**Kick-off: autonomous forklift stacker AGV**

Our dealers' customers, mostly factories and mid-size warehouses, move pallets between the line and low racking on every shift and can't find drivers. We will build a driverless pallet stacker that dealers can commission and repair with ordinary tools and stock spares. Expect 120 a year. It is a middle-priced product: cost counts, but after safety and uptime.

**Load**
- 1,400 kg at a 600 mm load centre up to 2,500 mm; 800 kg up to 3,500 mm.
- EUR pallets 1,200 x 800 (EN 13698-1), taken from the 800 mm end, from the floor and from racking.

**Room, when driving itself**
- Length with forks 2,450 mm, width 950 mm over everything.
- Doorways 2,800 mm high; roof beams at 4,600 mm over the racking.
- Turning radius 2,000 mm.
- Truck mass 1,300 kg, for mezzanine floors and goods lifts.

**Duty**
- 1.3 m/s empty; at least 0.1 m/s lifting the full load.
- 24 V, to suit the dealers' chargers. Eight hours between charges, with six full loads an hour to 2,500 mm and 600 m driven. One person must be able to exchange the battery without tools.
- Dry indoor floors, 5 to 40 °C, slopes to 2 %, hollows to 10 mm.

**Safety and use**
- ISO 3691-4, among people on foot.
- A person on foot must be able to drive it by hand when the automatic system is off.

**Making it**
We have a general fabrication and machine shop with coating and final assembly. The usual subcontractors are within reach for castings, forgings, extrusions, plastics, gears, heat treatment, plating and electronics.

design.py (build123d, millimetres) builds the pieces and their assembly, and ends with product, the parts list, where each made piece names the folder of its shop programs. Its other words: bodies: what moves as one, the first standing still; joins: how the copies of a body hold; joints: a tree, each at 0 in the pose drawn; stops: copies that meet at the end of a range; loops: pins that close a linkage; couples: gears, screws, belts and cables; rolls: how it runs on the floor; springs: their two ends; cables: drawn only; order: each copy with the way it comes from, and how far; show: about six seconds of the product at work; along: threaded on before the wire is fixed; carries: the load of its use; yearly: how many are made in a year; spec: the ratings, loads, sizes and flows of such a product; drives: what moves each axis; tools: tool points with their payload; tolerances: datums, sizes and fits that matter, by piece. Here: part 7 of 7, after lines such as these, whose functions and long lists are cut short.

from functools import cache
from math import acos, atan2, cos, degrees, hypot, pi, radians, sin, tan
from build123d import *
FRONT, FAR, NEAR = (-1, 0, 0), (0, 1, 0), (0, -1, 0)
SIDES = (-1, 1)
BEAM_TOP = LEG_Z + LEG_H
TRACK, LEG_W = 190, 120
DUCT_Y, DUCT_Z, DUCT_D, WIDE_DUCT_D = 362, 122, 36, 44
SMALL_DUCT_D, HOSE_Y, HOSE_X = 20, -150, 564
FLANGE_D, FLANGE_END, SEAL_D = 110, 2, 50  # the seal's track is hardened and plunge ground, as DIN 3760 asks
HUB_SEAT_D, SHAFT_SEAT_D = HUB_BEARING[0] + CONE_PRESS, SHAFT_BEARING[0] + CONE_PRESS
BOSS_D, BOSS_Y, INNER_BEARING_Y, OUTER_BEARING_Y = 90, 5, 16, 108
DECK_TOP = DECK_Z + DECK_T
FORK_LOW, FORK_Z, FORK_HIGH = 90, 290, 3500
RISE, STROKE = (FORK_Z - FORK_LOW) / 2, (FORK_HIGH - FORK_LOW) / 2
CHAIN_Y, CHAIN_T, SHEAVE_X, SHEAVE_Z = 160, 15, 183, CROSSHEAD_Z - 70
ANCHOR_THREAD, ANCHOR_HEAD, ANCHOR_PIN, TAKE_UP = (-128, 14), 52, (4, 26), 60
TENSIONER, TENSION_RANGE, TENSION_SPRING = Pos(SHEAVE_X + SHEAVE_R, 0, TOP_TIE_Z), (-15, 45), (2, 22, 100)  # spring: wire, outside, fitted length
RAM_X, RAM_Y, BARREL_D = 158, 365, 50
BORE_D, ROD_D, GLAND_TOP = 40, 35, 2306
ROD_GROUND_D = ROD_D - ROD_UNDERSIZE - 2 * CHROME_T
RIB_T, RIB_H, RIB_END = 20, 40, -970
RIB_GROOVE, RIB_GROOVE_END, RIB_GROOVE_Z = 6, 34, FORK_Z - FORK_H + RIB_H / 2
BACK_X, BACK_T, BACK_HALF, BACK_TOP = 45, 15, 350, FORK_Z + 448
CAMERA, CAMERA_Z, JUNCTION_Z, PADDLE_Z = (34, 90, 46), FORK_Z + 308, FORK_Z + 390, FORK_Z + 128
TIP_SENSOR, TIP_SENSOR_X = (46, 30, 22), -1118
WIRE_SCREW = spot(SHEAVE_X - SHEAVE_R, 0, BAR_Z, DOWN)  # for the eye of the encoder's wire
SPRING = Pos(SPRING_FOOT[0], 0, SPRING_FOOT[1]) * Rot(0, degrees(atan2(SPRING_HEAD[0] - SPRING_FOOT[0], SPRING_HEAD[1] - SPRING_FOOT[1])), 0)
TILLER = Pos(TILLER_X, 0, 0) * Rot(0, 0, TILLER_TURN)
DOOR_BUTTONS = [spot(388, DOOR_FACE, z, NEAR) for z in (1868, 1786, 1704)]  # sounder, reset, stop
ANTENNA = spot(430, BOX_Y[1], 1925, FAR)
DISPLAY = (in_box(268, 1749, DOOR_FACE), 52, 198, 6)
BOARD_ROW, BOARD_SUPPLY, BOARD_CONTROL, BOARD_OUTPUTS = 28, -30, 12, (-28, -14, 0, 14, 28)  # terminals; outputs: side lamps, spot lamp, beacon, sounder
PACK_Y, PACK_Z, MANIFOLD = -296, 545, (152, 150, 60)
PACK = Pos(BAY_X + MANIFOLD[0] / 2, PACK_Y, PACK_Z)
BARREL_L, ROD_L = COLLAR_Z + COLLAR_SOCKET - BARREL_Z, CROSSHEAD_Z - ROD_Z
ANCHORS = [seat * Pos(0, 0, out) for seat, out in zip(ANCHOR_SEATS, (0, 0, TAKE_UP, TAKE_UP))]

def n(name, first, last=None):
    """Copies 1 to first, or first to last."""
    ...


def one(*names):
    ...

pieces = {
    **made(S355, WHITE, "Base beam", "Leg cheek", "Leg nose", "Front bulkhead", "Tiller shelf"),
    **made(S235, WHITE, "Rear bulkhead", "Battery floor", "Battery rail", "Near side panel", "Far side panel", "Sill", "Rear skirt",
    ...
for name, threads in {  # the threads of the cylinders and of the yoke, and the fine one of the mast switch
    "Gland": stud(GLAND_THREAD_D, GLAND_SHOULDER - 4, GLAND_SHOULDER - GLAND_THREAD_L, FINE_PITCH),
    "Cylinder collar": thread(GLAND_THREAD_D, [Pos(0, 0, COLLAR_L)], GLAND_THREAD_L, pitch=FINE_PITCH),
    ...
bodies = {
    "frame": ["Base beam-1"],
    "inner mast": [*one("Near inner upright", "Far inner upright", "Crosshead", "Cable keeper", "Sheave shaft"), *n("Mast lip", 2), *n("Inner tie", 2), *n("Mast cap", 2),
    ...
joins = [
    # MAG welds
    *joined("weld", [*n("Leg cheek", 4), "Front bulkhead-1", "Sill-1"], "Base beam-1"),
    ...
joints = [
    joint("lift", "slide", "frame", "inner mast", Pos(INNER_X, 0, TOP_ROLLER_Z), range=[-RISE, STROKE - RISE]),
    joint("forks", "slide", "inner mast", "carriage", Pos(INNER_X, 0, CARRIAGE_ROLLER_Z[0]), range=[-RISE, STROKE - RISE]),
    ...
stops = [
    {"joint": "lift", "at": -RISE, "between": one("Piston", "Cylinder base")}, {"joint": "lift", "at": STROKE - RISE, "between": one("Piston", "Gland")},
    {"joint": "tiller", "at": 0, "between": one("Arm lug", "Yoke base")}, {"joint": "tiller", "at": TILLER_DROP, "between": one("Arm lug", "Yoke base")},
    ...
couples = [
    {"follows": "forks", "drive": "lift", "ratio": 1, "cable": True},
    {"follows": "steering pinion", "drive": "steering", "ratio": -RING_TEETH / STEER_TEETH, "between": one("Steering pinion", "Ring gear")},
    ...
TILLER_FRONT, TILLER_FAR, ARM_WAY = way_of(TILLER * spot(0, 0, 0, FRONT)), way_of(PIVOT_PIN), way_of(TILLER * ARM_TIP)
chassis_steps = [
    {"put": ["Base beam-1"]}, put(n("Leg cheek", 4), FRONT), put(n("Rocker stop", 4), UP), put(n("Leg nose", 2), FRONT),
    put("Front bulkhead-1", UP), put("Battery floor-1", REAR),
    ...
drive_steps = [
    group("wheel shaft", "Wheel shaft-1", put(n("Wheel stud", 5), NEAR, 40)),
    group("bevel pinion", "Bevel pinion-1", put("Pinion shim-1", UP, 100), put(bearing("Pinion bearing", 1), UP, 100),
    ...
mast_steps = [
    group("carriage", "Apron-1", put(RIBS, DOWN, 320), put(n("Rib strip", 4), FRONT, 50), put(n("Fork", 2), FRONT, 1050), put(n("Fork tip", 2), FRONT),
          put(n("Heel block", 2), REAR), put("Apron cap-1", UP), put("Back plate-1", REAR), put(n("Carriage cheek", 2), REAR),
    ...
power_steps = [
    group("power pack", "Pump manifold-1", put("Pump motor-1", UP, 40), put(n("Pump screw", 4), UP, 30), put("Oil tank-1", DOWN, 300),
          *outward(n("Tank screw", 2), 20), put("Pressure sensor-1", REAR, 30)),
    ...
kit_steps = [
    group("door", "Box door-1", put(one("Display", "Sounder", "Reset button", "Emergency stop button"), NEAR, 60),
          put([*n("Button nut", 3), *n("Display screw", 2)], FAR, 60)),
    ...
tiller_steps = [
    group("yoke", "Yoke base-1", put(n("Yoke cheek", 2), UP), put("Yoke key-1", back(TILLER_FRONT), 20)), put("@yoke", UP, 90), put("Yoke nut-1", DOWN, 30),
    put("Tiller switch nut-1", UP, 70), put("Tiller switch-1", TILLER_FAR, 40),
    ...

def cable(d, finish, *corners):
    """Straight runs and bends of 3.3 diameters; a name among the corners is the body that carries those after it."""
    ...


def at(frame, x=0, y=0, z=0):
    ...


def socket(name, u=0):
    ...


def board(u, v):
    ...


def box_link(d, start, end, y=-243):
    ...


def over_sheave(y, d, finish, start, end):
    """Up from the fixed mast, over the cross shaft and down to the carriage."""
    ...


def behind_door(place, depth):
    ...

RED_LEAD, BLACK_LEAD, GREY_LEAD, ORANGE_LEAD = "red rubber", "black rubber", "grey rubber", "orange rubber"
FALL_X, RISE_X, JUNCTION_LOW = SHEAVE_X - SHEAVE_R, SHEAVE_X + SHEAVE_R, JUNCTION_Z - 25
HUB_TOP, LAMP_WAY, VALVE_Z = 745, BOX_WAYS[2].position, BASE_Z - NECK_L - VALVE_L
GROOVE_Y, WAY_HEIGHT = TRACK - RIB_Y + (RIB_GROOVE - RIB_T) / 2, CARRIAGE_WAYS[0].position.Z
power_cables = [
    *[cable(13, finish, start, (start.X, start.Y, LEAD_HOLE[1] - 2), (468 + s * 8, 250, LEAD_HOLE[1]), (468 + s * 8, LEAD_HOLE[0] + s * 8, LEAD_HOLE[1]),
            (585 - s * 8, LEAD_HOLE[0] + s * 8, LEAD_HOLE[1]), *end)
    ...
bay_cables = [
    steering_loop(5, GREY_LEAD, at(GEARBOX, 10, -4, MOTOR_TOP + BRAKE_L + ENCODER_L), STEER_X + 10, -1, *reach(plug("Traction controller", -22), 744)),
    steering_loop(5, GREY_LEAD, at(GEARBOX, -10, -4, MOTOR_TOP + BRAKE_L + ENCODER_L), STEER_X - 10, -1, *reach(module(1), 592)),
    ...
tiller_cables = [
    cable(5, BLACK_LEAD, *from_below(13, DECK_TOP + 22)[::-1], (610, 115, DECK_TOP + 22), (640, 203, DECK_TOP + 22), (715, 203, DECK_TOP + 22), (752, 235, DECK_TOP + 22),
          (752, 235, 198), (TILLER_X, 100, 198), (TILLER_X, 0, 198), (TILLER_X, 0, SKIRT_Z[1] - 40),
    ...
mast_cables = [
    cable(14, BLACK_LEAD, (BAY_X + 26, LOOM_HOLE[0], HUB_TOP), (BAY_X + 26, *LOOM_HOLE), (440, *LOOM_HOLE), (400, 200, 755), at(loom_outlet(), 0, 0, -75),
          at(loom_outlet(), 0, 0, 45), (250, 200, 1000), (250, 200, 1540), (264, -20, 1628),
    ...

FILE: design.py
box_cables = [
    box_link(5, socket("Safety controller", 22), socket("Motion controller", -11)), box_link(5, socket("Motion controller", 11), socket("Computer", 0)),
    box_link(5, socket("Computer", 44), socket("Network switch", -4)), box_link(4, socket("Network switch"), socket("Wireless client", 11)),
    box_link(4, socket("Inertial sensor"), socket("Motion controller", -11)), box_link(4, socket("Safety controller"), board(BOARD_SUPPLY, -BOARD_ROW)),
    box_link(5, socket("Motion controller", 11), board(BOARD_CONTROL, -BOARD_ROW)),
    cable(2, BLACK_LEAD, behind_door(ANTENNA, 8), behind_door(ANTENNA, 22), behind_door(ANTENNA, 22) + Vector(0, 0, -15)),
    box_link(4, DISPLAY[0].position, socket("Computer", -44)),
    *[cable(3, GREY_LEAD, behind_door(place, 42), behind_door(place, 53), (end.X, -237, end.Z), end)
      for place, end in zip(DOOR_BUTTONS, (board(BOARD_OUTPUTS[4], BOARD_ROW), socket("Safety controller", -22), socket("Safety controller", -18)))],
]
carriage_cables = [
    cable(6, BLACK_LEAD, "carriage", (82, 0, JUNCTION_LOW), (82, 0, CAMERA_Z), (BACK_X, 0, CAMERA_Z)),
    cable(4, BLACK_LEAD, "carriage", (80, 14, JUNCTION_LOW), (80, 14, CAMERA_Z - 30), (80, 0, WAY_HEIGHT - 3), (26, 0, WAY_HEIGHT - 3), (26, 0, PADDLE_Z + 16),
          (0, 0, PADDLE_Z + 16)),
    *[cable(4, BLACK_LEAD, "carriage", (76, s * 28, JUNCTION_LOW), (78, s * 28, CAMERA_Z - 40), (78, s * 3, WAY_HEIGHT + 2), (26, s * 3, WAY_HEIGHT + 2),
            (26, s * 60, PADDLE_Z), (26, s * 60, RIB_GROOVE_Z), (26, s * GROOVE_Y, RIB_GROOVE_Z), (RIB_END - 8, s * GROOVE_Y, RIB_GROOVE_Z), (-1050, s * TRACK, FORK_Z - 17),
            (TIP_SENSOR_X + TIP_SENSOR[0] / 2, s * TRACK, FORK_Z - 17)) for s in SIDES],
]
cables = [
    *[over_sheave(s * CHAIN_Y, CHAIN_T, "blackened steel", [at(ANCHORS[k], 0, 0, z) for z in (ANCHOR_HEAD, 90)],
                  [at(ANCHORS[k + 2], 0, 0, z) for z in (90, ANCHOR_HEAD)]) for k, s in enumerate(SIDES)],  # leaf chains BL534, drawn round
    cable(1, "steel", (FALL_X, 0, BEAM_TOP + 85), "carriage", at(WIRE_SCREW, 0, 0, 5)),  # draw wire of the height encoder
    *[cable(13, BLACK_LEAD, at(PACK, x, MANIFOLD[1] / 2 + 18, MANIFOLD[2] / 2), at(PACK, x, HOSE_Y - PACK_Y, MANIFOLD[2] / 2),
            (HOSE_X + 7 * s, HOSE_Y - 3 * s, DECK_TOP + 30), (HOSE_X + 7 * s, HOSE_Y + 8 * s, DUCT_Z), (470, HOSE_Y + 8 * s, DUCT_Z),
            (300, s * DUCT_Y, DUCT_Z), (RAM_X, s * RAM_Y, DUCT_Z), (RAM_X, s * RAM_Y, VALVE_Z)) for s, x in zip(SIDES, (-62, -36))],  # thermoplastic hoses SAE 100R7 DN6, 200 bar
    *power_cables, *bay_cables, *tiller_cables, *mast_cables, *box_cables, *carriage_cables,
]

product = {
    "name": "Autonomous forklift stacker AGV",
    "yearly": 120,
    "pieces": pieces, "bodies": bodies, "joins": joins, "joints": joints, "stops": stops, "couples": couples, "cables": cables,
    "loops": [{"between": ["gas spring rod", "yoke"], "at": list((TILLER * SPRING).position), "axis": TILLER_FAR}],
    "springs": [{"copy": "Tension spring-1", "from": ["tensioner", list(at(TENSIONER, 0, 0, -TENSION_SPRING[2]))], "to": ["frame", list(at(TENSIONER))]}],
    "order": [*chassis_steps, *drive_steps, *mast_steps, *power_steps, *kit_steps, *tiller_steps],
    "rolls": {"along": FRONT, "driven_by": "traction",
              "wheels": [["traction", "Drive tyre-1"], *[[f"load wheel {k}", f"Load wheel-{k}"] for k in range(1, 5)],
                         *[[f"castor wheel {k}", f"Castor wheel-{k}"] for k in (1, 2)]]},
    "drives": [
        {"joint": "traction", "by": one("Traction stator", "Traction rotor"), "rated": 145, "peak": 580, "speed": 650, "brake": True},
        {"joint": "steering", "by": one("Steering motor", "Steering shaft"), "rated": 200, "peak": 450, "speed": 60},
        {"joint": "lift", "by": one("Cylinder barrel", "Piston rod"), "rated": 40200, "peak": 44000, "speed": 58, "brake": True},
    ],
    "tools": [{"on": "Fork-1", "at": [-600, 0, FORK_Z], "payload_kg": 1400}],
    "carries": [{"on": n("Fork", 2), "newtons": 13700}],
    "spec": {"grams": 1150000, "volts": 24, "run_hours": 8,
             "loads": [{"in": barrel, "bar": 180} for barrel in n("Cylinder barrel", 2)]},
    # The turntable's dowel holes are eased to a slip fit after reaming
    "tolerances": {"together": [["Turntable", "Spur case"], ["Front bulkhead", "Mast lug"]],
                   "Wheel shaft": {"features": [{"at": [SEAL_D / 2, 0, (FLANGE_END + INNER_BEARING_Y) / 2], "size": "h8", "ra": 0.4},
                                                *[{"at": [d / 2, 0, y + 8], "size": "js6", "ra": 0.8}
                                                  for d, y in ((HUB_SEAT_D, INNER_BEARING_Y), (SHAFT_SEAT_D, OUTER_BEARING_Y))]]},
                   "Cylinder barrel": {"features": [{"at": [BORE_D / 2, 0, BARREL_L / 2], "size": "H8", "ra": 0.4}]},
                   "Piston rod": {"features": [{"at": [ROD_GROUND_D / 2, 0, ROD_L / 2], "size": "js6", "ra": 0.2}]}},  # under the chrome
    "show": [
        {"move": {"lift": -RISE}, "seconds": 0.6}, {"move": {"traction": -300}, "seconds": 1.2}, {"move": {"lift": STROKE - RISE}, "seconds": 2},
        {"move": {"lift": 0}, "seconds": 1.6},
        {"move": {"traction": 0}, "seconds": 1}, {"move": {"steering": 70, "tiller": 50, "tiller swivel": 35}, "seconds": 0.8},
        {"move": {"steering": 0, "tiller": 0, "tiller swivel": 0}, "seconds": 0.8},
    ],
}
